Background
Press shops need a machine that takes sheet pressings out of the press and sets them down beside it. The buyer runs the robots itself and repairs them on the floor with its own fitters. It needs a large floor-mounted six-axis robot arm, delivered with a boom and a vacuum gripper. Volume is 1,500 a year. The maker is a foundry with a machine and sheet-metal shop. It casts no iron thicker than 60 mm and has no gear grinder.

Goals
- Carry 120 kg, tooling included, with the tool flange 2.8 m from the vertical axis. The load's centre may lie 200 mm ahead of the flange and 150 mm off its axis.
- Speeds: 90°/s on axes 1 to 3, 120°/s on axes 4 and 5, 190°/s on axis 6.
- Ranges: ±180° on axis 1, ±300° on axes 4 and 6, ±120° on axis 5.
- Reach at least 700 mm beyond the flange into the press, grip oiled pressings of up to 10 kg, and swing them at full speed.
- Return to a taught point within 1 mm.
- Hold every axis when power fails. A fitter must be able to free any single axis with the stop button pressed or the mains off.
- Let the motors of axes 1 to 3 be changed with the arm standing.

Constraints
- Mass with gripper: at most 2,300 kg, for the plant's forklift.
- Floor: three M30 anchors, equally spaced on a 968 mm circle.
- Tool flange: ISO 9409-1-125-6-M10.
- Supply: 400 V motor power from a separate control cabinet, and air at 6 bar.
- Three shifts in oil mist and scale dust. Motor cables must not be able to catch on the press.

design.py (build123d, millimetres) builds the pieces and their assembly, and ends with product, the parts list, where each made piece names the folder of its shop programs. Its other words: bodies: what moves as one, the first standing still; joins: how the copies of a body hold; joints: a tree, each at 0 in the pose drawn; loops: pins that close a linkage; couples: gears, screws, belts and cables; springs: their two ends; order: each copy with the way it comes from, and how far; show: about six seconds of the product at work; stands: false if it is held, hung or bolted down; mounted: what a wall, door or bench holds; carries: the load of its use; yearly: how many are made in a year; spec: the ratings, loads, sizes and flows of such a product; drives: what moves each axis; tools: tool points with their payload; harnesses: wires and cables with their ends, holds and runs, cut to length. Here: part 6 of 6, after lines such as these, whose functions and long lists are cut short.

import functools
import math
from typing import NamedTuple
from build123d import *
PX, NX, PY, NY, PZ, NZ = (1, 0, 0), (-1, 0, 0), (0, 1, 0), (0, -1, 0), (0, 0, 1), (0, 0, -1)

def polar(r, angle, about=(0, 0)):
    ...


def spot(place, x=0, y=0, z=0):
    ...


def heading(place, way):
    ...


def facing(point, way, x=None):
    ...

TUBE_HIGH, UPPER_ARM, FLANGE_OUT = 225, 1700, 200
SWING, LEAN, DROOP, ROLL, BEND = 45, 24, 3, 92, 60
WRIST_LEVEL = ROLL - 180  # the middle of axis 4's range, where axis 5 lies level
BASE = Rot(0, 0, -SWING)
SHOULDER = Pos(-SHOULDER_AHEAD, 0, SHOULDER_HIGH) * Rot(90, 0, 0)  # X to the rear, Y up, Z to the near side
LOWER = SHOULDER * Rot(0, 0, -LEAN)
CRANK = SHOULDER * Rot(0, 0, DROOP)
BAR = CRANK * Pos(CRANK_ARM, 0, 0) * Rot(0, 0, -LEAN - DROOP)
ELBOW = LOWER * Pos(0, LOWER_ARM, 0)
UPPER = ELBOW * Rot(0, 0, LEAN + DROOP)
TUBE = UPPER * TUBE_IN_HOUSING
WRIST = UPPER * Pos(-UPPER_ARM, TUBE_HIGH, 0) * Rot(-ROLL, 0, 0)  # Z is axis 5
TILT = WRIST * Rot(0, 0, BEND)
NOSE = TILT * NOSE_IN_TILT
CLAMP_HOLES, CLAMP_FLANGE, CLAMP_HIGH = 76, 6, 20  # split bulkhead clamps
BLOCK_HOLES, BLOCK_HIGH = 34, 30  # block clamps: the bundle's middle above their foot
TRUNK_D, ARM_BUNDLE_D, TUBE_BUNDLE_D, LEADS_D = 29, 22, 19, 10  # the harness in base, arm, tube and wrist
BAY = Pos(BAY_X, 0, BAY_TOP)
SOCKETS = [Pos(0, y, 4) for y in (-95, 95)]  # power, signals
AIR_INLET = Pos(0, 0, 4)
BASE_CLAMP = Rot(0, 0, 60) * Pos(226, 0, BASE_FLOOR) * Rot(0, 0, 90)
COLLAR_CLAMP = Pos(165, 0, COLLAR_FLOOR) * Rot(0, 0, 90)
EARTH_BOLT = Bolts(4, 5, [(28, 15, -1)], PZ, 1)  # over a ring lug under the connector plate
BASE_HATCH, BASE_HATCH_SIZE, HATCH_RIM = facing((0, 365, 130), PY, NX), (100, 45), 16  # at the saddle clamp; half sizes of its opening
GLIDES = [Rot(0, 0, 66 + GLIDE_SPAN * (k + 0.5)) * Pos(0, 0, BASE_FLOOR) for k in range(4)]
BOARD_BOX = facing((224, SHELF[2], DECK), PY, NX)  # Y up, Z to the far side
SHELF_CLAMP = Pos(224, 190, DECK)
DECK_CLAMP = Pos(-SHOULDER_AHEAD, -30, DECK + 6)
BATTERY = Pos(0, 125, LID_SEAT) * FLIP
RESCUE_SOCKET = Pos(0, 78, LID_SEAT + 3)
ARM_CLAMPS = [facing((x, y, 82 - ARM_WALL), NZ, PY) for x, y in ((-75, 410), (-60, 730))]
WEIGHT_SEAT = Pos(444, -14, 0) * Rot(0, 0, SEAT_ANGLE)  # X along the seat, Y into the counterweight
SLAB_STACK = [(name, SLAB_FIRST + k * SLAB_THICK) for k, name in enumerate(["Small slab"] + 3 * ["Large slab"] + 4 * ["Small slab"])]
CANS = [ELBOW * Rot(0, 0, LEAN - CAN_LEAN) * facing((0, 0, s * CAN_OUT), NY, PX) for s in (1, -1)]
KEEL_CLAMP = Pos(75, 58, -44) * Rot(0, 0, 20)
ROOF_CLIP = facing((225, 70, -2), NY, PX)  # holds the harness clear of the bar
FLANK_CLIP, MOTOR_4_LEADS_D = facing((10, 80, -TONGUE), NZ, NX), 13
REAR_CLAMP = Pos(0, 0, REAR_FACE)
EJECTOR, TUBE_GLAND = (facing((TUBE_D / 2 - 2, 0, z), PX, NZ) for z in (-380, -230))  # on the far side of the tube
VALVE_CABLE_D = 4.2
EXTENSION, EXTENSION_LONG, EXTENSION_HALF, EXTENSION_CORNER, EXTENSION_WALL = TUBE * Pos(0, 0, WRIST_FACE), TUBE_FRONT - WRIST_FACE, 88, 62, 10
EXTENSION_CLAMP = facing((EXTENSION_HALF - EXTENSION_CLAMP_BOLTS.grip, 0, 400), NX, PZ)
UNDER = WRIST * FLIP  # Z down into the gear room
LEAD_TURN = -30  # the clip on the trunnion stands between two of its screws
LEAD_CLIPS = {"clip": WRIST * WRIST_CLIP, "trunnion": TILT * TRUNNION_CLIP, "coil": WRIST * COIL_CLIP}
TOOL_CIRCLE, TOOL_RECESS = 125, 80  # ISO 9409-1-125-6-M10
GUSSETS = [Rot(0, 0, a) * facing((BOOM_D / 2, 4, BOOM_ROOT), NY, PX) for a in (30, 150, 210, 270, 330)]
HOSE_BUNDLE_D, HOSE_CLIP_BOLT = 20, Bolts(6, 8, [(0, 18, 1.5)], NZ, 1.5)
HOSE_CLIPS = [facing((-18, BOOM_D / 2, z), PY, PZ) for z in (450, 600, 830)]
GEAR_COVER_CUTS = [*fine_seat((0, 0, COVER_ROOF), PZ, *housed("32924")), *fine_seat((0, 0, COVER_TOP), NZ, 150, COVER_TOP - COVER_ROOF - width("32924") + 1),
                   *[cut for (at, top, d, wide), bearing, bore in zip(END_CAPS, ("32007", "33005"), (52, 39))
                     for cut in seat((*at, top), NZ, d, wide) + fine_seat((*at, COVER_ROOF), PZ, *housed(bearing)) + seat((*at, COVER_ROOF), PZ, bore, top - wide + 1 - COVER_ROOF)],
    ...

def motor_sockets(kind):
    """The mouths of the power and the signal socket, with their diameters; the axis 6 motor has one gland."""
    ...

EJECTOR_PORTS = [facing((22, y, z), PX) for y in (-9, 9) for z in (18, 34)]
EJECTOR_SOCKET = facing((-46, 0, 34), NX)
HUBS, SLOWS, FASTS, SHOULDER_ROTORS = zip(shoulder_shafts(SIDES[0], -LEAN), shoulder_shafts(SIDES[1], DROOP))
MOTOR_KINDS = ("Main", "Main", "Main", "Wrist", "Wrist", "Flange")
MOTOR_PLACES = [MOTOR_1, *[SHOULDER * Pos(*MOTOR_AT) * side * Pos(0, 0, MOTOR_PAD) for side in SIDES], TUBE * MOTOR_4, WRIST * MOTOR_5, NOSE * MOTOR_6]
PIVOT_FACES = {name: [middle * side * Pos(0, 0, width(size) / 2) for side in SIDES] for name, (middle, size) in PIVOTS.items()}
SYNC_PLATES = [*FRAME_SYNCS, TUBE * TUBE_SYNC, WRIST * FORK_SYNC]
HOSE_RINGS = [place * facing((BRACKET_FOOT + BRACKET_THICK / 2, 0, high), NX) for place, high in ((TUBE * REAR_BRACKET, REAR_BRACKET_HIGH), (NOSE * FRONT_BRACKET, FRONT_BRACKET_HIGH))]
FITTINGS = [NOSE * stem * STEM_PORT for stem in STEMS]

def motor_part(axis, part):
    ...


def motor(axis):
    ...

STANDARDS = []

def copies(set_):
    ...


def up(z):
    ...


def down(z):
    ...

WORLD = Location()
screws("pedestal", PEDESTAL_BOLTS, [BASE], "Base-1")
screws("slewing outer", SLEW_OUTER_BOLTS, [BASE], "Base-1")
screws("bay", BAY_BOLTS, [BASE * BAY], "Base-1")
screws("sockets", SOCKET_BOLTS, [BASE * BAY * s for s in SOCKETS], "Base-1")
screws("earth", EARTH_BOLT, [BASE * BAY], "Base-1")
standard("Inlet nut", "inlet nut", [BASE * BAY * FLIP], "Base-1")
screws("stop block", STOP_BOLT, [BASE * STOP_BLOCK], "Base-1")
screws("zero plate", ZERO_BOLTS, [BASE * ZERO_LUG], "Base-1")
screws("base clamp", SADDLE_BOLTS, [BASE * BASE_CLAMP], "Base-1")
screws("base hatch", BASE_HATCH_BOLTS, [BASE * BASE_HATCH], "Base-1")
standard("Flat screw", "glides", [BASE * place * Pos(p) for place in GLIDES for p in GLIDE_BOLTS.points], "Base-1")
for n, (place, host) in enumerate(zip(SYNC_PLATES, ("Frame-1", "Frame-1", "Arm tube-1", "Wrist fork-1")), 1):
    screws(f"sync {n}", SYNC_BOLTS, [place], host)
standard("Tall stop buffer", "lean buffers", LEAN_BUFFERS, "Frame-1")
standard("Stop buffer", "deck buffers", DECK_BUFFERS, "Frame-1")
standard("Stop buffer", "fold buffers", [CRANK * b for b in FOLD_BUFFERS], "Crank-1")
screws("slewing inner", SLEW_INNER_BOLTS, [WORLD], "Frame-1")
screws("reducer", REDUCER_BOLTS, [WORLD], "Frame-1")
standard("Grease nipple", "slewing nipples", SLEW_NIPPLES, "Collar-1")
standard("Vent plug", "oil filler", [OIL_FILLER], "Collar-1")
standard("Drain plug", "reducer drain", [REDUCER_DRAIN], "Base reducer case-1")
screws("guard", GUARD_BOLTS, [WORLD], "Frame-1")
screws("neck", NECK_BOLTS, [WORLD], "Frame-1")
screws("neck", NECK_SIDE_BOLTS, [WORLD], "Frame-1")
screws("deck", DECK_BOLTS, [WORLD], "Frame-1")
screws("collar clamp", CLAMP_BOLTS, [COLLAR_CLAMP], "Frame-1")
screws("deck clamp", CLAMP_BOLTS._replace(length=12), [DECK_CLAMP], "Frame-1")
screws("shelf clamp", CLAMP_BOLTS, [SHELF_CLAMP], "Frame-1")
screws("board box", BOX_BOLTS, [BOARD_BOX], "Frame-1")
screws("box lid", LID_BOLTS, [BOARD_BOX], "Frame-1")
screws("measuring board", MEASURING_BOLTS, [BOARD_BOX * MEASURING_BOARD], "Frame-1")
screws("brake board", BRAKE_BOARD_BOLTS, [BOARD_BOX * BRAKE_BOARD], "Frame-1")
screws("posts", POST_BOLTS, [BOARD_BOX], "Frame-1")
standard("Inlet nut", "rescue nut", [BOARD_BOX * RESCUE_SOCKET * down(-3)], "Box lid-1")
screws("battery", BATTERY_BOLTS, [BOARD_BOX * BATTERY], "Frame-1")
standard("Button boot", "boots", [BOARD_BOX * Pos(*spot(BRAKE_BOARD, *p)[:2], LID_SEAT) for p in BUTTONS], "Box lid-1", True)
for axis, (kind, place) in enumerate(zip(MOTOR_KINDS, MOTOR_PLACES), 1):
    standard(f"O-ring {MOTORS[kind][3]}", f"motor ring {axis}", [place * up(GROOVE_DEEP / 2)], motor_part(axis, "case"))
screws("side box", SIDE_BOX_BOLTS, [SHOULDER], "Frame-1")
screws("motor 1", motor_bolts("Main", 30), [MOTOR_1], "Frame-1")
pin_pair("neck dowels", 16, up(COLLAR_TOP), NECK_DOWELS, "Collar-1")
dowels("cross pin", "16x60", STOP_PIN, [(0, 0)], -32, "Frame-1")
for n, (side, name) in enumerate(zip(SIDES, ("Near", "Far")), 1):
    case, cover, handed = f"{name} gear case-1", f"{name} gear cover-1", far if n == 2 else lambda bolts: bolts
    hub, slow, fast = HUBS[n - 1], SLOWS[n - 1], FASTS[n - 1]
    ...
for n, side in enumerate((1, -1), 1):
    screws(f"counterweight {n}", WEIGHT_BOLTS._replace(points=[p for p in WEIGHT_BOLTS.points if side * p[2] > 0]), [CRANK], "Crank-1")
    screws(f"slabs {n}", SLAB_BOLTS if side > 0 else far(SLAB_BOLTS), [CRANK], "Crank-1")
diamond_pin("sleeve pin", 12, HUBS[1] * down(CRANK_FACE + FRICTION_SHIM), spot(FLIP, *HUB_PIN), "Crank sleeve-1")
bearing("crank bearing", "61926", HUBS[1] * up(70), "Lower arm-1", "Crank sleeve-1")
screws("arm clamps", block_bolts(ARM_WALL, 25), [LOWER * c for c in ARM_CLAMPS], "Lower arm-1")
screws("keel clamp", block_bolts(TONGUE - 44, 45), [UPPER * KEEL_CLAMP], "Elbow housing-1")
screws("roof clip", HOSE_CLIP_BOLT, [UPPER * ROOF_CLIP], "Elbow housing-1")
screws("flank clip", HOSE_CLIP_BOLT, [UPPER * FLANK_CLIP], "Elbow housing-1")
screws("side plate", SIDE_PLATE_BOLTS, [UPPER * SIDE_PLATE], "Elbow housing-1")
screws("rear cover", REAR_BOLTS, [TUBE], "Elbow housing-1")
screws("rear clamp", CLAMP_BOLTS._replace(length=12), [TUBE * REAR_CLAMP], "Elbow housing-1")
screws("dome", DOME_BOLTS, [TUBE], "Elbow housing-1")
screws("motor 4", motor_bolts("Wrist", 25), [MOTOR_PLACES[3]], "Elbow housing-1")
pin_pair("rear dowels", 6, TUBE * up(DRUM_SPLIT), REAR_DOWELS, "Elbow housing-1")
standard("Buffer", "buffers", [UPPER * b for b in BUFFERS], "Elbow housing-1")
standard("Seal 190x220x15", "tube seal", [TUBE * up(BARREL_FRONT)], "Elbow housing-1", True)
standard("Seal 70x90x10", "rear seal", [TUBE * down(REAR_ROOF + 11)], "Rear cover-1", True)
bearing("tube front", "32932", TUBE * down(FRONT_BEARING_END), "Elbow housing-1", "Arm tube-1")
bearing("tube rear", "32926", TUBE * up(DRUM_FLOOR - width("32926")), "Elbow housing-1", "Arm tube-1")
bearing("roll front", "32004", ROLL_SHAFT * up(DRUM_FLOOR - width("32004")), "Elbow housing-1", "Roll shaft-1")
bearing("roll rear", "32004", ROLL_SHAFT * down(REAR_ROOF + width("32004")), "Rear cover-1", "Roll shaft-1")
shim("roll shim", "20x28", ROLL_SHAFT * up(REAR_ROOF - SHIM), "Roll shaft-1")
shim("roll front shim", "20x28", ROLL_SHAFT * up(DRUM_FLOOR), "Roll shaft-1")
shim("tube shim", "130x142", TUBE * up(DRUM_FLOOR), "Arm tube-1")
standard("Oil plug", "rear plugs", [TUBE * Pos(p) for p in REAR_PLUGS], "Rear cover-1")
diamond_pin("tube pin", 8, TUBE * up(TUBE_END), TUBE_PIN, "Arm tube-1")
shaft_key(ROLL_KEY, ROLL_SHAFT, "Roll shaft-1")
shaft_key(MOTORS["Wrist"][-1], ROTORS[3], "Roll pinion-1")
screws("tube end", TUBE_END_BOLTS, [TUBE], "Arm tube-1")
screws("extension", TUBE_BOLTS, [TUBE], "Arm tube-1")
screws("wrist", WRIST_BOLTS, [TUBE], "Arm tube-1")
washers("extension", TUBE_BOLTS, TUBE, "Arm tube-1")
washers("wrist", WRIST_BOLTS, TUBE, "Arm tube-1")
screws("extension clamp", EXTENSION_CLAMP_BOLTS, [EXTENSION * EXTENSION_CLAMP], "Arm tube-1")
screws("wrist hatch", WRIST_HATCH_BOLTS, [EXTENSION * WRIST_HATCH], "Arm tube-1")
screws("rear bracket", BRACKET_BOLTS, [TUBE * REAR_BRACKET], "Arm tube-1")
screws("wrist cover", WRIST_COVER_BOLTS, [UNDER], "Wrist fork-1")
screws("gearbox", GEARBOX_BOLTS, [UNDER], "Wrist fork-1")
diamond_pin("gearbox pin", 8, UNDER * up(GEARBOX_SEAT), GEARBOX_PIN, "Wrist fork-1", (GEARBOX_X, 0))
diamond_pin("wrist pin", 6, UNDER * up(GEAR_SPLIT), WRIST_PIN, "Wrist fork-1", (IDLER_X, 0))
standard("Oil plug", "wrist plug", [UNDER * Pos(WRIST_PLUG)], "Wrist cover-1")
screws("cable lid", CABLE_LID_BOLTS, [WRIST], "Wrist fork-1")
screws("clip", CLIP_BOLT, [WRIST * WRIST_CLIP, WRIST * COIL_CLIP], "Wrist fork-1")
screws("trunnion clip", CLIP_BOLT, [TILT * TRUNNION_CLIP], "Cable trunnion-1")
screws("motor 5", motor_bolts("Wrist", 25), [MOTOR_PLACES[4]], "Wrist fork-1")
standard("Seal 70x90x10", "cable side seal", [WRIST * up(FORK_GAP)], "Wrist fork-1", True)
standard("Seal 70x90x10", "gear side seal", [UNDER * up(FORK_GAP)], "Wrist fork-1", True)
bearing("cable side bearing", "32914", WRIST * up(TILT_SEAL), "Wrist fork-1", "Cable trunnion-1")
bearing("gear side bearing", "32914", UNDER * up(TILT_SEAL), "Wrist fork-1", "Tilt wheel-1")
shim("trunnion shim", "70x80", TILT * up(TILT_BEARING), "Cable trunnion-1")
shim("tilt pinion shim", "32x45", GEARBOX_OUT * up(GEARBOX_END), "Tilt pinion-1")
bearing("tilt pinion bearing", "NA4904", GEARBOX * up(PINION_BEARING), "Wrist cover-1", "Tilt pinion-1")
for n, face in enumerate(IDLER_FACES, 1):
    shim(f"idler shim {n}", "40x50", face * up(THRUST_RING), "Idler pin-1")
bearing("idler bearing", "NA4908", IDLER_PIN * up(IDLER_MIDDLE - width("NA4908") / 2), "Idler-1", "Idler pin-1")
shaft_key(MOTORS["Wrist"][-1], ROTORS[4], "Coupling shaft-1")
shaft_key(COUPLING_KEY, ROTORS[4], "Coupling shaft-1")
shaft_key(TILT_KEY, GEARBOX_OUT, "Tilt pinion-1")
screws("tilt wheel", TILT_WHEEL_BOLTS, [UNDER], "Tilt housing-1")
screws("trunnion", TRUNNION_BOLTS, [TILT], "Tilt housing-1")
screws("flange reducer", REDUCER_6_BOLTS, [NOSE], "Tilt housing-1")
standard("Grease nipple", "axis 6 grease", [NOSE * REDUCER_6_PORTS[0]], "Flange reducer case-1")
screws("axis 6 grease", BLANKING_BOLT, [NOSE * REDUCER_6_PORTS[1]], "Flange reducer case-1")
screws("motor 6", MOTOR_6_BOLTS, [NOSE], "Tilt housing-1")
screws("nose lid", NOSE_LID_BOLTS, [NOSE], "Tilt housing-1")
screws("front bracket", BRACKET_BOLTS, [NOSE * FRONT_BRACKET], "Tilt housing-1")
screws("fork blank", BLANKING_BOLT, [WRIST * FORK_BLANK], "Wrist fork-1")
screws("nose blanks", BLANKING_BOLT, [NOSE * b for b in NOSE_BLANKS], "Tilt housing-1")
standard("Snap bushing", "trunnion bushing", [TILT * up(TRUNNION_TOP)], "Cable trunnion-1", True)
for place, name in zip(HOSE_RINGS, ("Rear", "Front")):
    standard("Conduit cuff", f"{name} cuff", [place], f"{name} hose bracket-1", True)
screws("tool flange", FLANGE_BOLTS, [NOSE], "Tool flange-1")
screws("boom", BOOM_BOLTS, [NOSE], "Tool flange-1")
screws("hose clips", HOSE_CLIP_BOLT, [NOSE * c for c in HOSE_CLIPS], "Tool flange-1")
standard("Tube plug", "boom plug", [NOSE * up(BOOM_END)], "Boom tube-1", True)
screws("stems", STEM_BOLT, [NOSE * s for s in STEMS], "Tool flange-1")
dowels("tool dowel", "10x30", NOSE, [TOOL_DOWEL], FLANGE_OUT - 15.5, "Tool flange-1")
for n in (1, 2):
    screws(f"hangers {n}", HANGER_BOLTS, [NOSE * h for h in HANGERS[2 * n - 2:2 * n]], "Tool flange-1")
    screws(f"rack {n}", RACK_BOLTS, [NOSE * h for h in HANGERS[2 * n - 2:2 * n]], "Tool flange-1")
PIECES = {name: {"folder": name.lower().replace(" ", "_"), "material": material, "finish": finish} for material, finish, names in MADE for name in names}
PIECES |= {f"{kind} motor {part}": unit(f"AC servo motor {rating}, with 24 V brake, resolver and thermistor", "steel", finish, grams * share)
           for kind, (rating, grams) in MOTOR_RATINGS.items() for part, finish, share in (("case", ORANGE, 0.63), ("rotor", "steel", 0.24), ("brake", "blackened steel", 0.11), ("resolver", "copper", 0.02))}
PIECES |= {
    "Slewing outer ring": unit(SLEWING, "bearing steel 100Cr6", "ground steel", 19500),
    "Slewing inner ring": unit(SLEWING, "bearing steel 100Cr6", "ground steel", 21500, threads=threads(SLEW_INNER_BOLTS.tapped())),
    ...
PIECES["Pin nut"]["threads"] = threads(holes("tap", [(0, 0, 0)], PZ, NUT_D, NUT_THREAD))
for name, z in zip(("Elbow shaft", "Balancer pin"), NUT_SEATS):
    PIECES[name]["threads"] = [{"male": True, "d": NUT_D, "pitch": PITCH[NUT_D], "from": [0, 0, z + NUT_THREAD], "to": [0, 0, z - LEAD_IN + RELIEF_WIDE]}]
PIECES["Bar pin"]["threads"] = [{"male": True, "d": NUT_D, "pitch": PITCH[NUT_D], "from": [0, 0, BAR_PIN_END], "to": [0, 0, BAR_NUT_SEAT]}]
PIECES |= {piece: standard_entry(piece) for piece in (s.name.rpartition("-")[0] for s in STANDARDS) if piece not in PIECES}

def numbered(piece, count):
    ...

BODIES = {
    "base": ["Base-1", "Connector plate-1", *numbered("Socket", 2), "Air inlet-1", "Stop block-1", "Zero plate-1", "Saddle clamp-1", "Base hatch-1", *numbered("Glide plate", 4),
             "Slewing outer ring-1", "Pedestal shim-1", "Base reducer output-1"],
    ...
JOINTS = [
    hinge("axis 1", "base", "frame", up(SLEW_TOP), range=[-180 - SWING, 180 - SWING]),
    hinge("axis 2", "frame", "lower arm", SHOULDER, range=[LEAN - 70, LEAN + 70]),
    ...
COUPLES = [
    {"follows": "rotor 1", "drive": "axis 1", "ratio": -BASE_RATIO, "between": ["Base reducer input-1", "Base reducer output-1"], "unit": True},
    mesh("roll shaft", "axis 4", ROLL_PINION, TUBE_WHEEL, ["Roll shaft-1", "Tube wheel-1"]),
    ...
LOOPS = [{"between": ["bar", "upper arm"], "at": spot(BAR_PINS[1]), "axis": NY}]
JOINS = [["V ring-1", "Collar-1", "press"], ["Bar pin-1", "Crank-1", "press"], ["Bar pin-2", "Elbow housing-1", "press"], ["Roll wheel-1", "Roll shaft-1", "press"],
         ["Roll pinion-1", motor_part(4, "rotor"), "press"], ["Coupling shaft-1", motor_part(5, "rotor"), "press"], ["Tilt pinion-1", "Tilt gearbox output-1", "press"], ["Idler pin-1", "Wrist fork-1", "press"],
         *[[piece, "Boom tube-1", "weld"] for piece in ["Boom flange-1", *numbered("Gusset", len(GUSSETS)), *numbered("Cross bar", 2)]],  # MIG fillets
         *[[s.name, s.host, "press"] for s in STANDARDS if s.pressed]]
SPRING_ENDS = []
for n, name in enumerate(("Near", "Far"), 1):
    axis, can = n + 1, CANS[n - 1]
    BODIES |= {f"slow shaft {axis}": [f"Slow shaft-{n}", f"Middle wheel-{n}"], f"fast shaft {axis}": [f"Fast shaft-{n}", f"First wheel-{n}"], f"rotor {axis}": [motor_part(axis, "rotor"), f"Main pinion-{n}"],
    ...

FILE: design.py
# ---------------------------------------------------------------- order of assembly
# Screws and rod ends go in with thread locker, which also seals the holes that run through to oil. The gear covers, shoulder caps, side plate, tube wheel, tube end,
# base reducer and tilt gearbox are bedded on anaerobic sealant; the gear rooms and the base reducer are filled with oil, the other bearings with grease. None of these is a piece
# Screws are class 12.9: M16 at 300 N m (180 in aluminium), M12 at 130 N m, M10 at 75 N m, M8 in aluminium at 25 N m.
# The middle wheels and the roll wheel go onto their shafts warmed to 150 C, so that little force passes the bearing below.
# The cup of a taper roller bearing goes into its housing and the cone onto its shaft, but unless the cup sits in a cover both are listed in one step
def put(names, place=None, way=PZ, travel=400):
    step = {"put": [names] if isinstance(names, str) else names}
    return step | {"from": heading(place, way), "travel": travel} if place else step


def fit(set_, way=PZ, travel=120):
    """A set of standard parts, along their own axis."""
    return put(copies(set_), next(s.place for s in STANDARDS if s.set == set_), way, travel)


def fit_ring(set_, which, way=PZ):
    """The outer or the inner ring alone, of a bearing that comes apart."""
    return next(put(s.name, s.place, way, 120) for s in STANDARDS if s.set == set_ and which in s.name)


def one_by_one(set_, travel):
    """Screws that stand round a tube or on both sides of a web."""
    return [put(s.name, s.place, travel=travel) for s in STANDARDS if s.set == set_]


def led_in(name, place, *moves):
    return {"put": [name], "path": [heading(place, move) for move in moves]}


def group(name, *steps):
    return {"group": name, "steps": list(steps)}


def with_washers(set_):
    return [*one_by_one(f"{set_} washers", 20), *one_by_one(set_, 72)]


def pivot_steps(pivot, first):
    """A needle bearing with its seals and their collars."""
    return [fit(f"{pivot} bearing"), *one_by_one(f"{pivot} seals", 60), *[put(f"Seal collar-{k}", face, travel=60) for k, face in enumerate(PIVOT_FACES[pivot], first)]]


def sync_steps(n):
    return [put(f"Sync plate-{n}", SYNC_PLATES[n - 1], travel=40), fit(f"sync {n}", travel=40)]


def keyed(shaft_):
    return [put(shaft_), fit(f"key of {shaft_}", travel=40)]


def motor_steps(axis, pinion):
    place = MOTOR_PLACES[axis - 1]
    return [group(f"motor {axis}", put(motor(axis)), group(f"pinion {axis}", *keyed(pinion)), put(f"@pinion {axis}", place, NZ, 100), fit(f"motor ring {axis}", NZ)),
            put(f"@motor {axis}", place, travel=200), fit(f"motor {axis}", travel=240)]


def gear_case_steps(n, name):
    """Each shaft goes in with its cone on, before the wheel that covers that cone; the wheels lift out again while the shims are picked."""
    out, outboard = HUBS[n - 1], [f"{shaft_} outboard {n}" for shaft_ in ("hub", "slow", "fast")]
    return [group(f"gear case {n}", put(f"{name} gear case-1"), fit(f"hub seal {n}", travel=200),
                  group(f"slow {n}", *keyed(f"Slow shaft-{n}"), fit(f"slow shim {n}", NZ), fit(f"slow inboard {n}", NZ)), put(f"@slow {n}", out),
                  group(f"output {n}", put(f"Output wheel-{n}"), fit(f"hub inboard {n}", NZ), fit(f"hub pin {n}")), put(f"@output {n}", out),
                  group(f"fast {n}", *keyed(f"Fast shaft-{n}"), put(f"First wheel-{n}", out, NZ), fit(f"fast shim {n}", NZ), fit(f"fast inboard {n}", NZ)), put(f"@fast {n}", out), put(f"Middle wheel-{n}", out),
                  fit(f"shims {n}"), *[fit_ring(set_, "inner", NZ) for set_ in outboard], fit(f"cover dowels {n}"),
                  group(f"gear cover {n}", put(f"{name} gear cover-1"), *[fit_ring(set_, "outer") for set_ in outboard]), put(f"@gear cover {n}", out), fit(f"cover {n}"), fit(f"plugs {n}"),
                  fit(f"hub end seal {n}", NZ), fit(f"end caps {n}"), fit(f"drain {n}"), put(f"Balancer pin-{n}", out), put(f"Friction shim-{n}", out, NZ)),
            put(f"@gear case {n}", out), fit(f"case {n}", travel=250), fit(f"hub {n}", travel=400), put(f"Shoulder cap-{n}", out), *motor_steps(n + 1, f"Main pinion-{n}")]


def counterweight_steps(n, half):
    names = [name for name, _ in SLAB_STACK[::-1]]
    slabs = [f"{name}-{(n - 1) * names.count(name) + names[:k].count(name)}" for k, name in enumerate(names, 1)]
    return [group(f"counterweight {n}", put(half), *[put(slab, HUBS[n - 1], NZ, 200) for slab in slabs], fit(f"slabs {n}", travel=220)),
            put(f"@counterweight {n}", CRANK * WEIGHT_SEAT, PX), *one_by_one(f"counterweight {n}", 120)]


def balancer_steps(n):
    """A press holds the springs down while the bottom is welded, and a puller draws the rod out to its pin."""
    can, out = CANS[n - 1], HUBS[n - 1]
    return [group(f"balancer {n}", put(f"Can top-{n}"), put(f"Guide tube-{n}", can), put(f"Can eye-{n}", can, NZ), put(f"Can tube-{n}", can, travel=700),
                  group(f"piston {n}", put(f"Piston-{n}"), put(f"Piston rod-{n}", can), fit(f"piston bush {n}")), put(f"@piston {n}", can, travel=700), put(f"Guide bush-{n}", can),
                  put(f"Outer spring-{n}", can, travel=700), put(f"Inner spring-{n}", can, travel=700), put(f"Can bottom-{n}", can), put(f"Guide ring-{n}", can), fit(f"circlip {n}"),
                  put([f"Rod end-{n}", f"Rod end ball-{n}"], can), *pivot_steps(f"eye {n}", 3 + 2 * n), fit(f"eye nipple {n}", travel=40)),
            put(f"@balancer {n}", out), put(f"Pin nut-{n}", out), put(f"Pin nut-{n + 2}", out), fit(f"elbow nipple {n}")]


ORDER = [
    put("Base-1"), *[led_in(f"Glide plate-{n}", BASE * place, (0, 0, 145), (-120, 0, 0), (0, 0, 300)) for n, place in enumerate(GLIDES, 1)], fit("glides", travel=400),
    put("Pedestal shim-1", WORLD), group("base reducer", put([f"Base reducer {part}-1" for part in ("output", "case", "input")]), fit("reducer drain")), put("@base reducer", WORLD), fit("pedestal", travel=200),
    put(["Slewing outer ring-1", "Slewing inner ring-1"], WORLD), fit("slewing outer", travel=200),
    group("collar", put("Collar-1"), put("V ring-1", WORLD), fit("slewing nipples"), fit("oil filler")), put("@collar", WORLD), fit("slewing inner"), fit("reducer", travel=200),
    put("Guard ring-1", WORLD), fit("guard"), group("motor 1", put(motor(1)), fit("motor ring 1", NZ)), put("@motor 1", WORLD), fit("motor 1", travel=240), put("Stop block-1", WORLD), fit("stop block"), put("Zero plate-1", WORLD), fit("zero plate"), fit("neck dowels"),
    group("frame", put("Frame-1"), put("Stop pin-1", WORLD, NZ), fit("cross pin"), fit("deck buffers"), *sync_steps(2)), put("@frame", WORLD), fit("neck", travel=250),
    group("lower arm", put("Lower arm-1"), led_in("Crank-1", CRANK, (0, 0, 15), (400, 0, 0)), fit("fold buffers"),
          group("crank sleeve", put("Crank sleeve-1"), fit("crank bearing", NZ), fit("sleeve pin"), put("Friction shim-3", HUBS[1], NZ)), put("@crank sleeve", HUBS[1]),
          group("bar", put("Parallel bar-1"), *pivot_steps("bar 1", 1), *pivot_steps("bar 2", 3)), put("@bar", BAR, PY), put("Bar pin-1", BAR), fit("bar nut 1"), fit("bar nipple 1")),
    put("@lower arm", WORLD, travel=600), *one_by_one("lean buffers", 40), *sync_steps(1), *gear_case_steps(1, "Near"), *gear_case_steps(2, "Far"), put("Side box-1", SHOULDER), fit("side box", travel=200),
    group("upper arm", put("Elbow housing-1"), *[fit(f"elbow {part} {n}") for n in (1, 2) for part in ("bearing", "seal")], fit("buffers"),
          fit("tube front"), fit("tube seal", NZ), put("Arm tube-1", TUBE, NZ), *sync_steps(3), fit("tube rear", travel=300), fit("tube shim", travel=300), fit("tube pin"),
          group("roll shaft", *keyed("Roll shaft-1"), fit("roll front shim", NZ), fit("roll front", NZ)), put("@roll shaft", TUBE), put("Tube wheel-1", TUBE), put("Tube end-1", TUBE), fit("tube end"),
          put("Roll wheel-1", TUBE), fit("roll shim"), fit_ring("roll rear", "inner", NZ), fit("rear dowels"),
          group("rear cover", put("Rear cover-1"), fit_ring("roll rear", "outer"), fit("rear seal"), fit("rear plugs")), put("@rear cover", TUBE), fit("rear cover"), *motor_steps(4, "Roll pinion-1"),
          put("Side plate-1", UPPER), fit("side plate")),
    put("@upper arm", UPPER, PY), fit("elbow shim 1"), put("Elbow shaft-1", HUBS[0]), fit("elbow 1"), fit("elbow shim 2"), put("Elbow shaft-2", HUBS[1]), fit("elbow 2"), put("Bar pin-2", BAR), fit("bar nut 2"), fit("bar nipple 2"),
    put("Centring ring-1", TUBE, NZ), put("Extension-1", TUBE, NZ), *with_washers("extension"),
    # The arm's harness is laid now, through the open deck and hatches, and its split clamps are closed round it from the base upward.
    led_in("Saddle clamp-1", BASE, (0, 0, 80), (-113, 0, 0), (0, 300, 0)), *[led_in(screw, BASE, (0, 0, 80), (-113, 0, 0), (0, 300, 0)) for screw in copies("base clamp")],
    put("Trunk clamp-1", WORLD, travel=300), fit("collar clamp", travel=300), put("Bulkhead clamp-2", WORLD, travel=60), fit("shelf clamp", travel=40),
    led_in("Deck plate-1", WORLD, (0, 0, 35), (800, 0, 0)), put("Front deck plate-1", WORLD, NX), fit("deck", travel=25), put("Bulkhead clamp-1", WORLD, NX),
    *[led_in(screw, WORLD, (0, 0, 50), (-400, 0, 0)) for screw in copies("deck clamp")],
    led_in("Block clamp-1", LOWER, (0, 0, -45), (0, -300, 0), (-300, 0, 0)), led_in("Block clamp-2", LOWER, (0, 0, -45), (0, 130, 0), (-100, 0, 0), (-200, -150, 0)), fit("arm clamps", travel=30),
    led_in("Block clamp-3", UPPER, (0, 0, 10), (0, -200, 0)), fit("keel clamp"), put("Roof clip-1", UPPER * ROOF_CLIP, travel=100), fit("roof clip", travel=100), put("Flank clip-1", UPPER * FLANK_CLIP, travel=100), fit("flank clip"),
    put("Tube clamp-1", TUBE), fit("rear clamp"), put("Ejector-1", TUBE * EJECTOR), put("Cable gland-1", TUBE * TUBE_GLAND), led_in("Extension clamp-1", TUBE, (-50, 0, 0), (0, 0, -165), (300, 0, 0)), fit("extension clamp"),
    *counterweight_steps(1, "Counterweight-1"), *counterweight_steps(2, "Far counterweight-1"), *balancer_steps(1), *balancer_steps(2),

    group("wrist", put("Wrist fork-1"), *sync_steps(4), fit("fork blank"), fit("cable side seal"), fit("gear side seal"), fit("cable side bearing"), fit("gear side bearing"),
          group("tilt housing", put("Tilt housing-1"), *one_by_one("nose blanks", 40), group("axis 6 drive", put([f"Flange reducer {part}-1" for part in ("case", "output", "input")]), fit("motor ring 6"), put(motor(6), NOSE, NZ), fit("motor 6", travel=200)),
                put("@axis 6 drive", NOSE), fit("flange reducer"), *one_by_one("axis 6 grease", 40), put("Tool flange-1", NOSE), fit("tool flange")),
          put("@tilt housing", NOSE), put("Tilt wheel-1", UNDER), fit("tilt wheel"), fit("trunnion shim"), put("Cable trunnion-1", WRIST), fit("trunnion"), fit("trunnion bushing"),
          fit("gearbox pin"), put([f"Tilt gearbox {part}-1" for part in ("case", "output", "input")], UNDER), fit("gearbox"), group("tilt pinion", put("Tilt pinion-1"), fit("tilt pinion shim", NZ), fit("key of Tilt pinion-1", travel=40)), put("@tilt pinion", UNDER),
          put("Idler pin-1", UNDER), fit("idler shim 2", NZ), put("Thrust ring-2", UNDER), group("idler", put("Idler-1"), fit("idler bearing")), put("@idler", UNDER), put("Thrust ring-1", UNDER), fit("idler shim 1"),
          fit_ring("tilt pinion bearing", "inner"), fit("wrist pin"), group("wrist cover", put("Wrist cover-1"), fit_ring("tilt pinion bearing", "outer", NZ)), put("@wrist cover", UNDER), fit("wrist cover"), fit("wrist plug"),
          *motor_steps(5, "Coupling shaft-1"), put("Centring ring-2", TUBE), put("P clip-2", WRIST), fit("trunnion clip"), put("P clip-3", WRIST), put("P clip-1", WRIST), fit("clip")),
    put("@wrist", TUBE, NZ), *with_washers("wrist"), put("Wrist hatch-1", TUBE, PX), fit("wrist hatch"), put("Nose lid-1", NOSE, NZ, 60), fit("nose lid", travel=40), put("Cable lid-1", WRIST), fit("cable lid"),
    put("Board box-1", WORLD), fit("board box", travel=25), put("Measuring board-1", BOARD_BOX), fit("measuring board", travel=200),
    group("connector plate", put("Connector plate-1"), put(numbered("Socket", 2), WORLD), fit("sockets"), put("Air inlet-1", WORLD), fit("inlet nut"), fit("earth")), put("@connector plate", WORLD, travel=100), fit("bay"),
    put("Base hatch-1", BASE * BASE_HATCH), fit("base hatch"),
    group("box lid", put("Box lid-1"), put("Rescue socket-1", BOARD_BOX), fit("rescue nut"), put(numbered("Standoff", 4), BOARD_BOX, NZ), fit("posts"), put("Brake board-1", BOARD_BOX, NZ), fit("brake board"), put("Battery-1", BOARD_BOX, NZ), fit("battery"), fit("boots")),
    put("Lid gasket-1", BOARD_BOX), put("@box lid", BOARD_BOX), fit("box lid"), put("Dome-1", TUBE), fit("dome"),
    put("Rear hose bracket-1", TUBE, PY), fit("rear bracket"), put("Front hose bracket-1", NOSE, PY), fit("front bracket"), fit("Rear cuff", NZ), fit("Front cuff", NZ), fit("tool dowel"),
    group("boom", put("Boom flange-1"), put("Boom tube-1", NOSE), *[put(f"Gusset-{n}", NOSE * g, PX) for n, g in enumerate(GUSSETS, 1)], put(numbered("Cross bar", 2), NOSE, NY),
          fit("boom plug"), put(numbered("Hose clip", 3), NOSE, PY), fit("hose clips"), put(numbered("Cup stem", 4), NOSE, PY), fit("stems"), put(numbered("Vacuum cup", 4), NOSE, PY), *[put(f"Hose fitting-{n}", place, travel=60) for n, place in enumerate(FITTINGS, 1)],
          *[step for n, way in ((1, NX), (2, PX)) for step in (put(f"Gripper rail-{n}", NOSE, way), put([f"Hanger-{2 * n - 1}", f"Hanger-{2 * n}"], NOSE, way), fit(f"hangers {n}"), put(f"Gripper rack-{n}", NOSE, NY), fit(f"rack {n}"))]),
    put("@boom", NOSE), *one_by_one("boom", 60),
]

# The cabinet holds the six drives, the brake contactor and the stop circuit; its stop button cuts the drives and the brake rail.
# Motor rails, 3 x 400 V from the drives through Socket-1: axes 1 to 3 9.5 A, axes 4 and 5 4.5 A, axis 6 2.5 A, a screened cable each.
# +24V, 0.3 A, through Socket-2: the measuring board (5 V converter, battery charge).
# RELEASE, 24 V 0.6 A through Socket-2 from the cabinet's battery-backed supply, ahead of the stop circuit: the brake board's buttons work with the stop button pressed, the gate open or the mains off.
# RESCUE: without the cabinet, any 24 V source on Rescue socket-1 does the same. Both come through a diode each and a 2 A fuse, as LIFT.
# BRAKE, 24 V 2.9 A from the brake contactor through Socket-2: a diode on the measuring board for each brake, and a 33 V clamp across each coil, so that it closes fast.
# Each brake has its own fuse behind diode and button: 1 A on axes 1 to 3, 0.75 A on 4 and 5, 0.5 A on 6, for tracks of 2 A and cores of 1.6 A or more.
# Each motor's resolver, thermistor and brake share one screened cable to J1 to J6 of the measuring board, which reports on RS-485.
# Earth: a core to each motor, and a lead of its own from Socket-1 to the connector plate, which is screwed to the base.
# Screens: a motor cable's drain wire is crimped with its PE core at both ends, a signal cable's with its GND core at the board and at each plug pair
# Air, 6 bar from the cell: Air inlet-1, through all three main joints and the tube, to the ejector and its four cups.
# TOOL_24V, 0.15 A, fused at 1 A in the cabinet, through Socket-2: the ejector's suction and blow-off valves and its vacuum switch. It goes on sucking if the power fails.
PHASES = [("U", "brown"), ("V", "black"), ("W", "grey"), ("PE", "green-yellow")]
MOTOR_LINES = {"Main": (2.5, 10.1, 9.5, 0.6), "Wrist": (0.75, 6.9, 4.5, 0.4), "Flange": (0.5, 6.2, 2.5, 0.3)}  # mm2, cable diameter, amps of motor and brake
SIGNAL_COLOURS = ["white", "brown", "green", "yellow", "grey", "pink", "black", "violet", "red", "blue"]
SUPPLY_PINS = [("+24V", 0.3), ("RELEASE", 0.6), ("DATA_A", 0.05), ("DATA_B", 0.05), ("BRAKE", 2.9), ("GND", 3.2), ("PTC0", 0.01), ("PTC6", 0.01)]
SUPPLY_WAYS = [2, 3, 4, 5, 8, 9, 10, 11]  # the middle of J7, the only 12-way plug, so that no other lead fits it
RELEASE_PINS = [*[f"FEED{axis}" for axis in range(1, 7)], "LIFT", "GND"]
VALVE_PINS = ["TOOL_24V", "SUCTION_OFF", "TOOL_0V", "PART_HELD", "BLOW_OFF"]
BRAKE_FUSES = {"Main": 1, "Wrist": 0.75, "Flange": 0.5}


def signal_pins(axis):
    return ["EXCITE", "RETURN", f"SIN{axis}", "MID", f"COS{axis}", "MID", f"PTC{axis - 1}", f"PTC{axis}", f"BRAKE{axis}", "GND"]


def power_cores(axis, first=0):
    amps = MOTOR_LINES[MOTOR_KINDS[axis - 1]][2]
    return [[f"{phase}{axis}", str(first + k), str(k), colour, amps * (phase != "PE")] for k, (phase, colour) in enumerate(PHASES, 1)]


def signal_cores(axis, first=0):
    amps = MOTOR_LINES[MOTOR_KINDS[axis - 1]][3]
    return [[net, str(k), str(first + k), colour, amps if k > 8 else 0.02] for k, (net, colour) in enumerate(zip(signal_pins(axis), SIGNAL_COLOURS), 1)]


def plug(on, by, place, **more):
    return {"on": on, "by": by, "at": spot(place), "out": heading(place, PZ), "row": heading(place, PY), **more}


def clamped(by, place, z, way=PZ):
    return {"by": by, "at": spot(place, z=z), "along": heading(place, way)}


def breakout(place, at, way, **more):
    return {"at": spot(place, *at), "along": heading(place, way), **more}


def via(place, *points):
    return [spot(place, *p) for p in points]


def tied(*run, cover="ties"):
    return {"via": list(run), "cover": cover}


def hose(start, end, colour="black"):
    return {"kind": f"{colour} PU hose 8x6", "d": 8, "from": start, "to": end}


WRIST_PLUGS = {"power 6": ("Micro-Fit 2x2", TUBE * Pos(22, 52, -1060)), "signal 6": ("Micro-Fit 2x5", TUBE * Pos(-6, 52, -1060))}
PLUGGED_AFTER = {1: {"after": motor_part(1, "case")}, 5: {"after": "@wrist"}}  # the wrist is plugged through its hatch
ARM_ENDS = {
    "power": plug("Socket-1", "heavy-duty 32", BASE * BAY * SOCKETS[0] * down(-10), drawn="Socket-1", amps=16, fitted_in_place=True),
    "signal": plug("Socket-2", "heavy-duty 32", BASE * BAY * SOCKETS[1] * down(-10), drawn="Socket-2", amps=16, fitted_in_place=True, keyed="coding pins"),
    "air": plug("Air inlet-1", "fitting", BASE * BAY * AIR_INLET * down(-26)),
    "ejector": plug("Ejector-1", "fitting", TUBE * EJECTOR * down(-26)),
    "valves": plug("Ejector-1", "M12 5", TUBE * EJECTOR * EJECTOR_SOCKET, fitted_in_place=True, after="Cable gland-1"),
    **{f"J{n}": {"board": "Measuring board-1", "ref": f"J{n}", "keyed": "numbered sleeve", "fitted_in_place": True} for n in range(1, 8)},
    **{f"{line} {axis}": plug(motor_part(axis, "case"), by, MOTOR_PLACES[axis - 1] * place, fitted_in_place=True, keyed="numbered sleeve") | PLUGGED_AFTER.get(axis, {})
       for axis in range(1, 6) for (line, by), (place, _) in zip((("power", "M17 4"), ("signal", "M12 12")), motor_sockets(MOTOR_KINDS[axis - 1]))},
    **{name: {"body": "tube", "by": by, "at": spot(place), "out": heading(place, PZ), "mates": f"Wrist.{name}", "fitted_in_place": True, "after": "@wrist"} for name, (by, place) in WRIST_PLUGS.items()},
}
ARM_HOLDS = {
    "saddle": clamped("Saddle clamp-1", BASE * BASE_CLAMP, BLOCK_HIGH, PX),
    "collar": clamped("Trunk clamp-1", COLLAR_CLAMP, CLAMP_HIGH / 2),
    "neck": breakout(WORLD, (162, 0, 420), PZ),
    "deck": clamped("Bulkhead clamp-1", DECK_CLAMP, CLAMP_HIGH / 2),
    "shelf": clamped("Bulkhead clamp-2", SHELF_CLAMP, CLAMP_HIGH / 2),
    "arm foot": clamped("Block clamp-1", LOWER * ARM_CLAMPS[0], BLOCK_HIGH, PX),
    "arm head": clamped("Block clamp-2", LOWER * ARM_CLAMPS[1], BLOCK_HIGH, PX),
    "keel": clamped("Block clamp-3", UPPER * KEEL_CLAMP, BLOCK_HIGH, PX),
    "roof": clamped("Roof clip-1", UPPER * ROOF_CLIP, TUBE_BUNDLE_D / 2 + 1.6, PX),
    "flank": clamped("Flank clip-1", UPPER * FLANK_CLIP, MOTOR_4_LEADS_D / 2 + 1.6, PX),
    "tube": clamped("Tube clamp-1", TUBE * REAR_CLAMP, CLAMP_HIGH / 2),
    "extension": clamped("Extension clamp-1", EXTENSION * EXTENSION_CLAMP, BLOCK_HIGH, PX),
    "tube wall": clamped("Cable gland-1", TUBE * TUBE_GLAND, 12),
}
ARM_HOLDS = {name: hold | {"after": hold["by"]} if "by" in hold else hold for name, hold in ARM_HOLDS.items()}
BASE_LOOP = [(*polar(r, angle), z) for r, angle, z in ((280, 100, 54), (305, 140, 50), (305, 170, 50), (300, 200, 50), (220, 228, 50), (142, 200, 52), (140, 160, 52), (145, 110, 58), (160, 62, 120), (168, 46, 230))]
WRIST_COIL = [(*polar(58, angle, (56, 0)), 124) for angle in (-110, -80, -40, 0, 40, 70)]
ARM_RUNS = [
    tied("power", 520, *via(BASE, (405, -55, 75), (260, 100, 56)), "saddle"),
    ["signal", 425, *via(BASE, (400, 95, 80), (260, 120, 56)), "saddle"],
    ["air", 450, *via(BASE, (405, 25, 70), (260, 110, 75)), "saddle"],
    tied("saddle", 2100, *via(BASE, *BASE_LOOP), "collar", cover="spiral"),  # rolls round the pedestal, on the glide plates
    ["collar", 91, "neck"],
    ["neck", 590, [90, 5, 545], [-120, 5, 582], [-195, -8, 525], "power 1"],
    ["neck", 550, [90, 30, 540], [-110, 35, 570], [-172, 22, 515], "signal 1"],
    tied("neck", 730, [176, -55, 530], [186, -140, 600], [185, -142, 700], [195, -205, 765], [228, -330, 715], "power 2", cover="white sleeve"),
    tied("neck", 730, [190, -55, 525], [200, -140, 600], [200, -142, 700], [210, -200, 752], [228, -335, 690], "signal 2", cover="white sleeve"),
    ["neck", 605, [180, 60, 545], [208, 160, 566], [208, 250, 566], [236, 350, 630], "power 3"],
    ["neck", 630, [190, 60, 555], [220, 160, 570], [221, 250, 568], [226, 360, 660], "signal 3"],
    tied("neck", 315, [180, 45, 515], [205, 125, 540], "shelf"),
    *[["shelf", length, f"J{n}"] for n, length in enumerate((220, 220, 195, 195, 170, 170, 245), 1)],
    tied("neck", 490, [90, -30, 525], [-100, -32, 522], "deck"),
    ["deck", 760, *via(SHOULDER, (-25, 0, 30)), "arm foot"],
    tied("arm foot", 335, "arm head"),
    ["arm head", 380, *via(ELBOW, (-25, -10, 10)), "keel"],
    ["keel", 285, *via(UPPER, (125, 66, -25), (148, 60, -68), (116, 68, -110), (60, 79, -95)), "flank"],
    ["flank", 345, *via(UPPER, (-70, 90, -105), (-122, 138, -165), (-90, 185, -212)), "power 4"],
    ["flank", 315, *via(UPPER, (-60, 86, -105), (-108, 122, -170), (-76, 165, -215)), "signal 4"],
    ["keel", 156, *via(UPPER, (165, 58, -4)), "roof"],
    tied("roof", 330, *via(UPPER, (295, 58, 0), (348, 82, 0), (380, 150, 0), (366, 208, 0)), "tube"),
    ["tube", 1260, "extension"],  # twists along axis 4
    ["extension", 830, *via(TUBE, (40, -10, -955), (0, -40, -985), (-35, -48, -930), (-28, -50, -700), (-30, -50, -470), (10, -15, -385)), "ejector"],
    ["extension", 885, *via(TUBE, (42, 6, -935), (15, 15, -955), (-15, 15, -925), (-10, 10, -700), (10, 0, -330), (45, 0, -238)), "tube wall"],
    ["tube wall", 95, *via(TUBE * TUBE_GLAND, (10, 0, 44), (35, 0, 44)), "valves"],
    *[["extension", length, end] for end, length in (("power 5", 245), ("signal 5", 265), ("power 6", 175), ("signal 6", 185))],
]
ARM_CABLES = [{"kind": "8x0.5 screened robot cable, twisted pairs", "d": 8.1, "from": "signal", "to": "J7",
               "cores": [[net, str(k), str(way), colour, amps] for k, ((net, amps), way, colour) in enumerate(zip(SUPPLY_PINS, SUPPLY_WAYS, SIGNAL_COLOURS), 1)]}, hose("air", "ejector"),
              {"kind": "5x0.14 robot cable", "d": VALVE_CABLE_D, "from": "signal", "to": "valves",
               "cores": [[net, str(len(SUPPLY_PINS) + k), str(k), colour, 0.15] for k, (net, colour) in enumerate(zip(VALVE_PINS, SIGNAL_COLOURS), 1)]}]
for axis, kind in enumerate(MOTOR_KINDS, 1):
    ARM_CABLES += [{"kind": f"4x{MOTOR_LINES[kind][0]} screened robot cable 600 V", "d": MOTOR_LINES[kind][1], "from": "power", "to": f"power {axis}", "cores": power_cores(axis, 4 * axis - 4)},
                   {"kind": "10x0.14 screened robot cable, twisted pairs", "d": 5.9, "from": f"J{axis}", "to": f"signal {axis}", "cores": signal_cores(axis)}]
HARNESSES = [
    {"name": "Arm", "after": copies("extension")[-1], "ends": ARM_ENDS, "holds": ARM_HOLDS, "runs": ARM_RUNS, "cables": ARM_CABLES},
    {"name": "Wrist", "after": "P clip-1",
     "ends": {"gland": plug(motor_part(6, "case"), "lead", MOTOR_PLACES[5] * motor_sockets("Flange")[0][0], pitch=0.7),
              **{name: {"body": "tube", "by": by, "at": spot(place), "out": heading(place, NZ), "mates": f"Arm.{name}", "fitted_in_place": True, "after": "@wrist"} for name, (by, place) in WRIST_PLUGS.items()}},
     "holds": {**{name: clamped(f"P clip-{n}", place, LEADS_D / 2 + 1.6, PX) for n, (name, place) in enumerate(LEAD_CLIPS.items(), 1)}, "fork": breakout(WRIST, (545, 0, 60), PX)},
     "runs": [["gland", 156, *via(TILT * Rot(0, 0, LEAD_TURN), (7, -1, 83), (7, 6, 111), (-5, 19, 127), (-25, 24, 129), (-40, 16, 127)), "trunnion"],  # turns with the motor
              tied("trunnion", 310, *via(WRIST, *WRIST_COIL), "coil", cover="braid"),  # winds from 0.5 to 1.1 turns with axis 5
              tied("coil", 356, *via(WRIST, *[(*polar(60, angle), 121) for angle in range(90, 271, 45)], (90, -60, 121)), "clip", cover="braid"),  # lies still against the wall
              tied("clip", 465, *via(WRIST, (142, -26, 121), (158, -6, 121), (181, 0, 117), (256, 0, 66), (335, 0, 66)), "fork", cover="braid"), *[["fork", 95, name] for name in WRIST_PLUGS]],
     "cables": [{"kind": "4x0.34 screened PTFE robot cable 600 V", "d": 4.8, "from": "power 6", "to": "gland", "cores": power_cores(6)},
                {"kind": "10x0.08 screened PTFE robot cable 600 V, twisted pairs", "d": 5, "from": "signal 6", "to": "gland", "cores": signal_cores(6, len(PHASES))}]},
    {"name": "Earth", "after": copies("earth")[0],
     "ends": {"socket": plug("Socket-1", "screw", BASE * BAY * SOCKETS[0] * facing((10, 42, -6), PY, PX)),
              "plate": plug(copies("earth")[0], "ring M4", BASE * BAY * facing(EARTH_BOLT.on(1)[0], NY, NX))},
     "runs": [["socket", 75, "plate"]], "wires": [["PE", "socket.1", "plate.1", "AWG14 green-yellow", 0]]},
    {"name": "Brake release", "after": "Measuring board-1", "ends": {"board": {"board": "Measuring board-1", "ref": "J8", "keyed": "numbered sleeve"}, "buttons": {"board": "Brake board-1", "ref": "J1"}},
     "runs": [["board", 140, "buttons"]], "wires": [[net, f"board.{k}", f"buttons.{k}", f"AWG24 {colour}", 0.6] for k, (net, colour) in enumerate(zip(RELEASE_PINS, SIGNAL_COLOURS[2:]), 1)]},
    {"name": "Battery", "after": "Measuring board-1", "ends": {"board": {"board": "Measuring board-1", "ref": "J9"}, "cells": plug("Battery-1", "lead", BOARD_BOX * BATTERY * Pos(18, 14, 18), pitch=2)},
     "runs": [["board", 150, "cells"]], "wires": [["CELLS", "board.1", "cells.1", "AWG24 red", 0.05], ["GND", "board.2", "cells.2", "AWG24 black", 0.05]]},
    {"name": "Rescue", "after": "Measuring board-1", "ends": {"board": {"board": "Measuring board-1", "ref": "J10"}, "socket": plug("Rescue socket-1", "lead", BOARD_BOX * RESCUE_SOCKET * down(-9), pitch=2)},
     "runs": [["board", 250, "socket"]], "wires": [["RESCUE", "board.1", "socket.1", "AWG22 brown", 0.6], ["GND", "board.3", "socket.3", "AWG22 blue", 0.6]]},
    {"name": "Gripper hoses",
     "ends": {**{f"port {n}": plug("Ejector-1", "fitting", TUBE * EJECTOR * port) for n, port in enumerate(EJECTOR_PORTS, 1)},
              **{f"cup {n}": plug(f"Hose fitting-{n}", "fitting", place * up(18)) for n, place in enumerate(FITTINGS, 1)}},
     "holds": {"gather": breakout(TUBE, (112, 30, -490), (-0.3, 0.5, -0.8)),
               "rear ring": clamped("Conduit cuff-1", HOSE_RINGS[0], 0), "front ring": clamped("Conduit cuff-2", HOSE_RINGS[1], 0),
               **{f"clip {n}": clamped(f"Hose clip-{n}", NOSE * place, HOSE_BUNDLE_D / 2 + 1.6, PX) for n, place in enumerate(HOSE_CLIPS, 1)}},
     "runs": [*[[f"port {n}", 103, "gather"] for n in range(1, 5)], tied("gather", 280, "rear ring"),
              tied("rear ring", 1215, *via(TUBE, (30, 128, -960), (70, 128, -1250), (50, 160, -1520)), *via(WRIST, (0, 0, 178)), "front ring", cover="dark grey conduit 36"),
              tied("front ring", 1235, *via(NOSE, (-15, 150, 250), (-62, 40, 345), (-50, -90, 370), (20, -225, 275), (105, -110, 165), (100, 20, 235), (30, 65, 340)), "clip 1"),  # winds round the boom with axis 6
              ["clip 1", 152, "clip 2"], ["clip 2", 235, "clip 3"], *[[f"clip {2 + n // 3}", (225, 190)[n % 2], f"cup {n}"] for n in range(1, 5)]],
     "cables": [hose(f"port {n}", f"cup {n}", ("black", "green")[n % 2]) for n in range(1, 5)]},
]


def boom_level(lower, upper):
    return {"axis 2": lower, "axis 3": upper, "axis 5": DROOP + upper - BEND}


product = {
    "name": "Six-axis industrial robot, 120 kg at 2.8 m",
    "yearly": 1500,
    "pieces": PIECES,
    "bodies": BODIES,
    "joins": JOINS,
    "joints": JOINTS,
    "loops": LOOPS,
    "couples": COUPLES,
    "springs": SPRING_ENDS,
    "drives": [{"joint": f"axis {axis}", "by": motor(axis)[:2], "rated": rated, "peak": peak, "speed": speed, "brake": True}
               for axis, (rated, peak, speed) in enumerate([(2600, 6800, 90), (2900, 8900, 90), (2900, 8900, 90), (590, 1550, 120), (660, 1550, 120), (245, 650, 190)], 1)],
    "tools": [{"on": "Tool flange-1", "at": spot(NOSE, z=FLANGE_OUT), "payload_kg": 120}],
    "order": ORDER,
    "harnesses": HARNESSES,
    "carries": [{"on": ["Tool flange-1"], "newtons": 1180}],
    "mounted": ["Base-1"],  # bolted to the floor, inside a fence whose gate is in the stop circuit
    "stands": False,
    "show": [{"move": {"axis 4": WRIST_LEVEL, "axis 6": 90, **boom_level(0, 0)}, "seconds": 1.2},
             {"move": boom_level(50, 22), "seconds": 1.2},
             {"move": boom_level(10, 0), "seconds": 1},
             {"move": {"axis 1": -60}, "seconds": 2.4},
             {"move": boom_level(55, 30), "seconds": 1},
             {"move": {f"axis {axis}": 0 for axis in range(1, 7)}, "seconds": 2}],
    "spec": {"grams": 2010000 + 33000,  # the robot, and the boom with its gripper
             "volts": 400,
             "flows": [{"of": "air", "bar": 6, "in": spot(BASE * BAY * AIR_INLET, z=28), "out": spot(TUBE * EJECTOR, z=20), "bore": 6}],
             "mates": [["Tool flange-1", f"PCD {TOOL_CIRCLE}"]]},
}
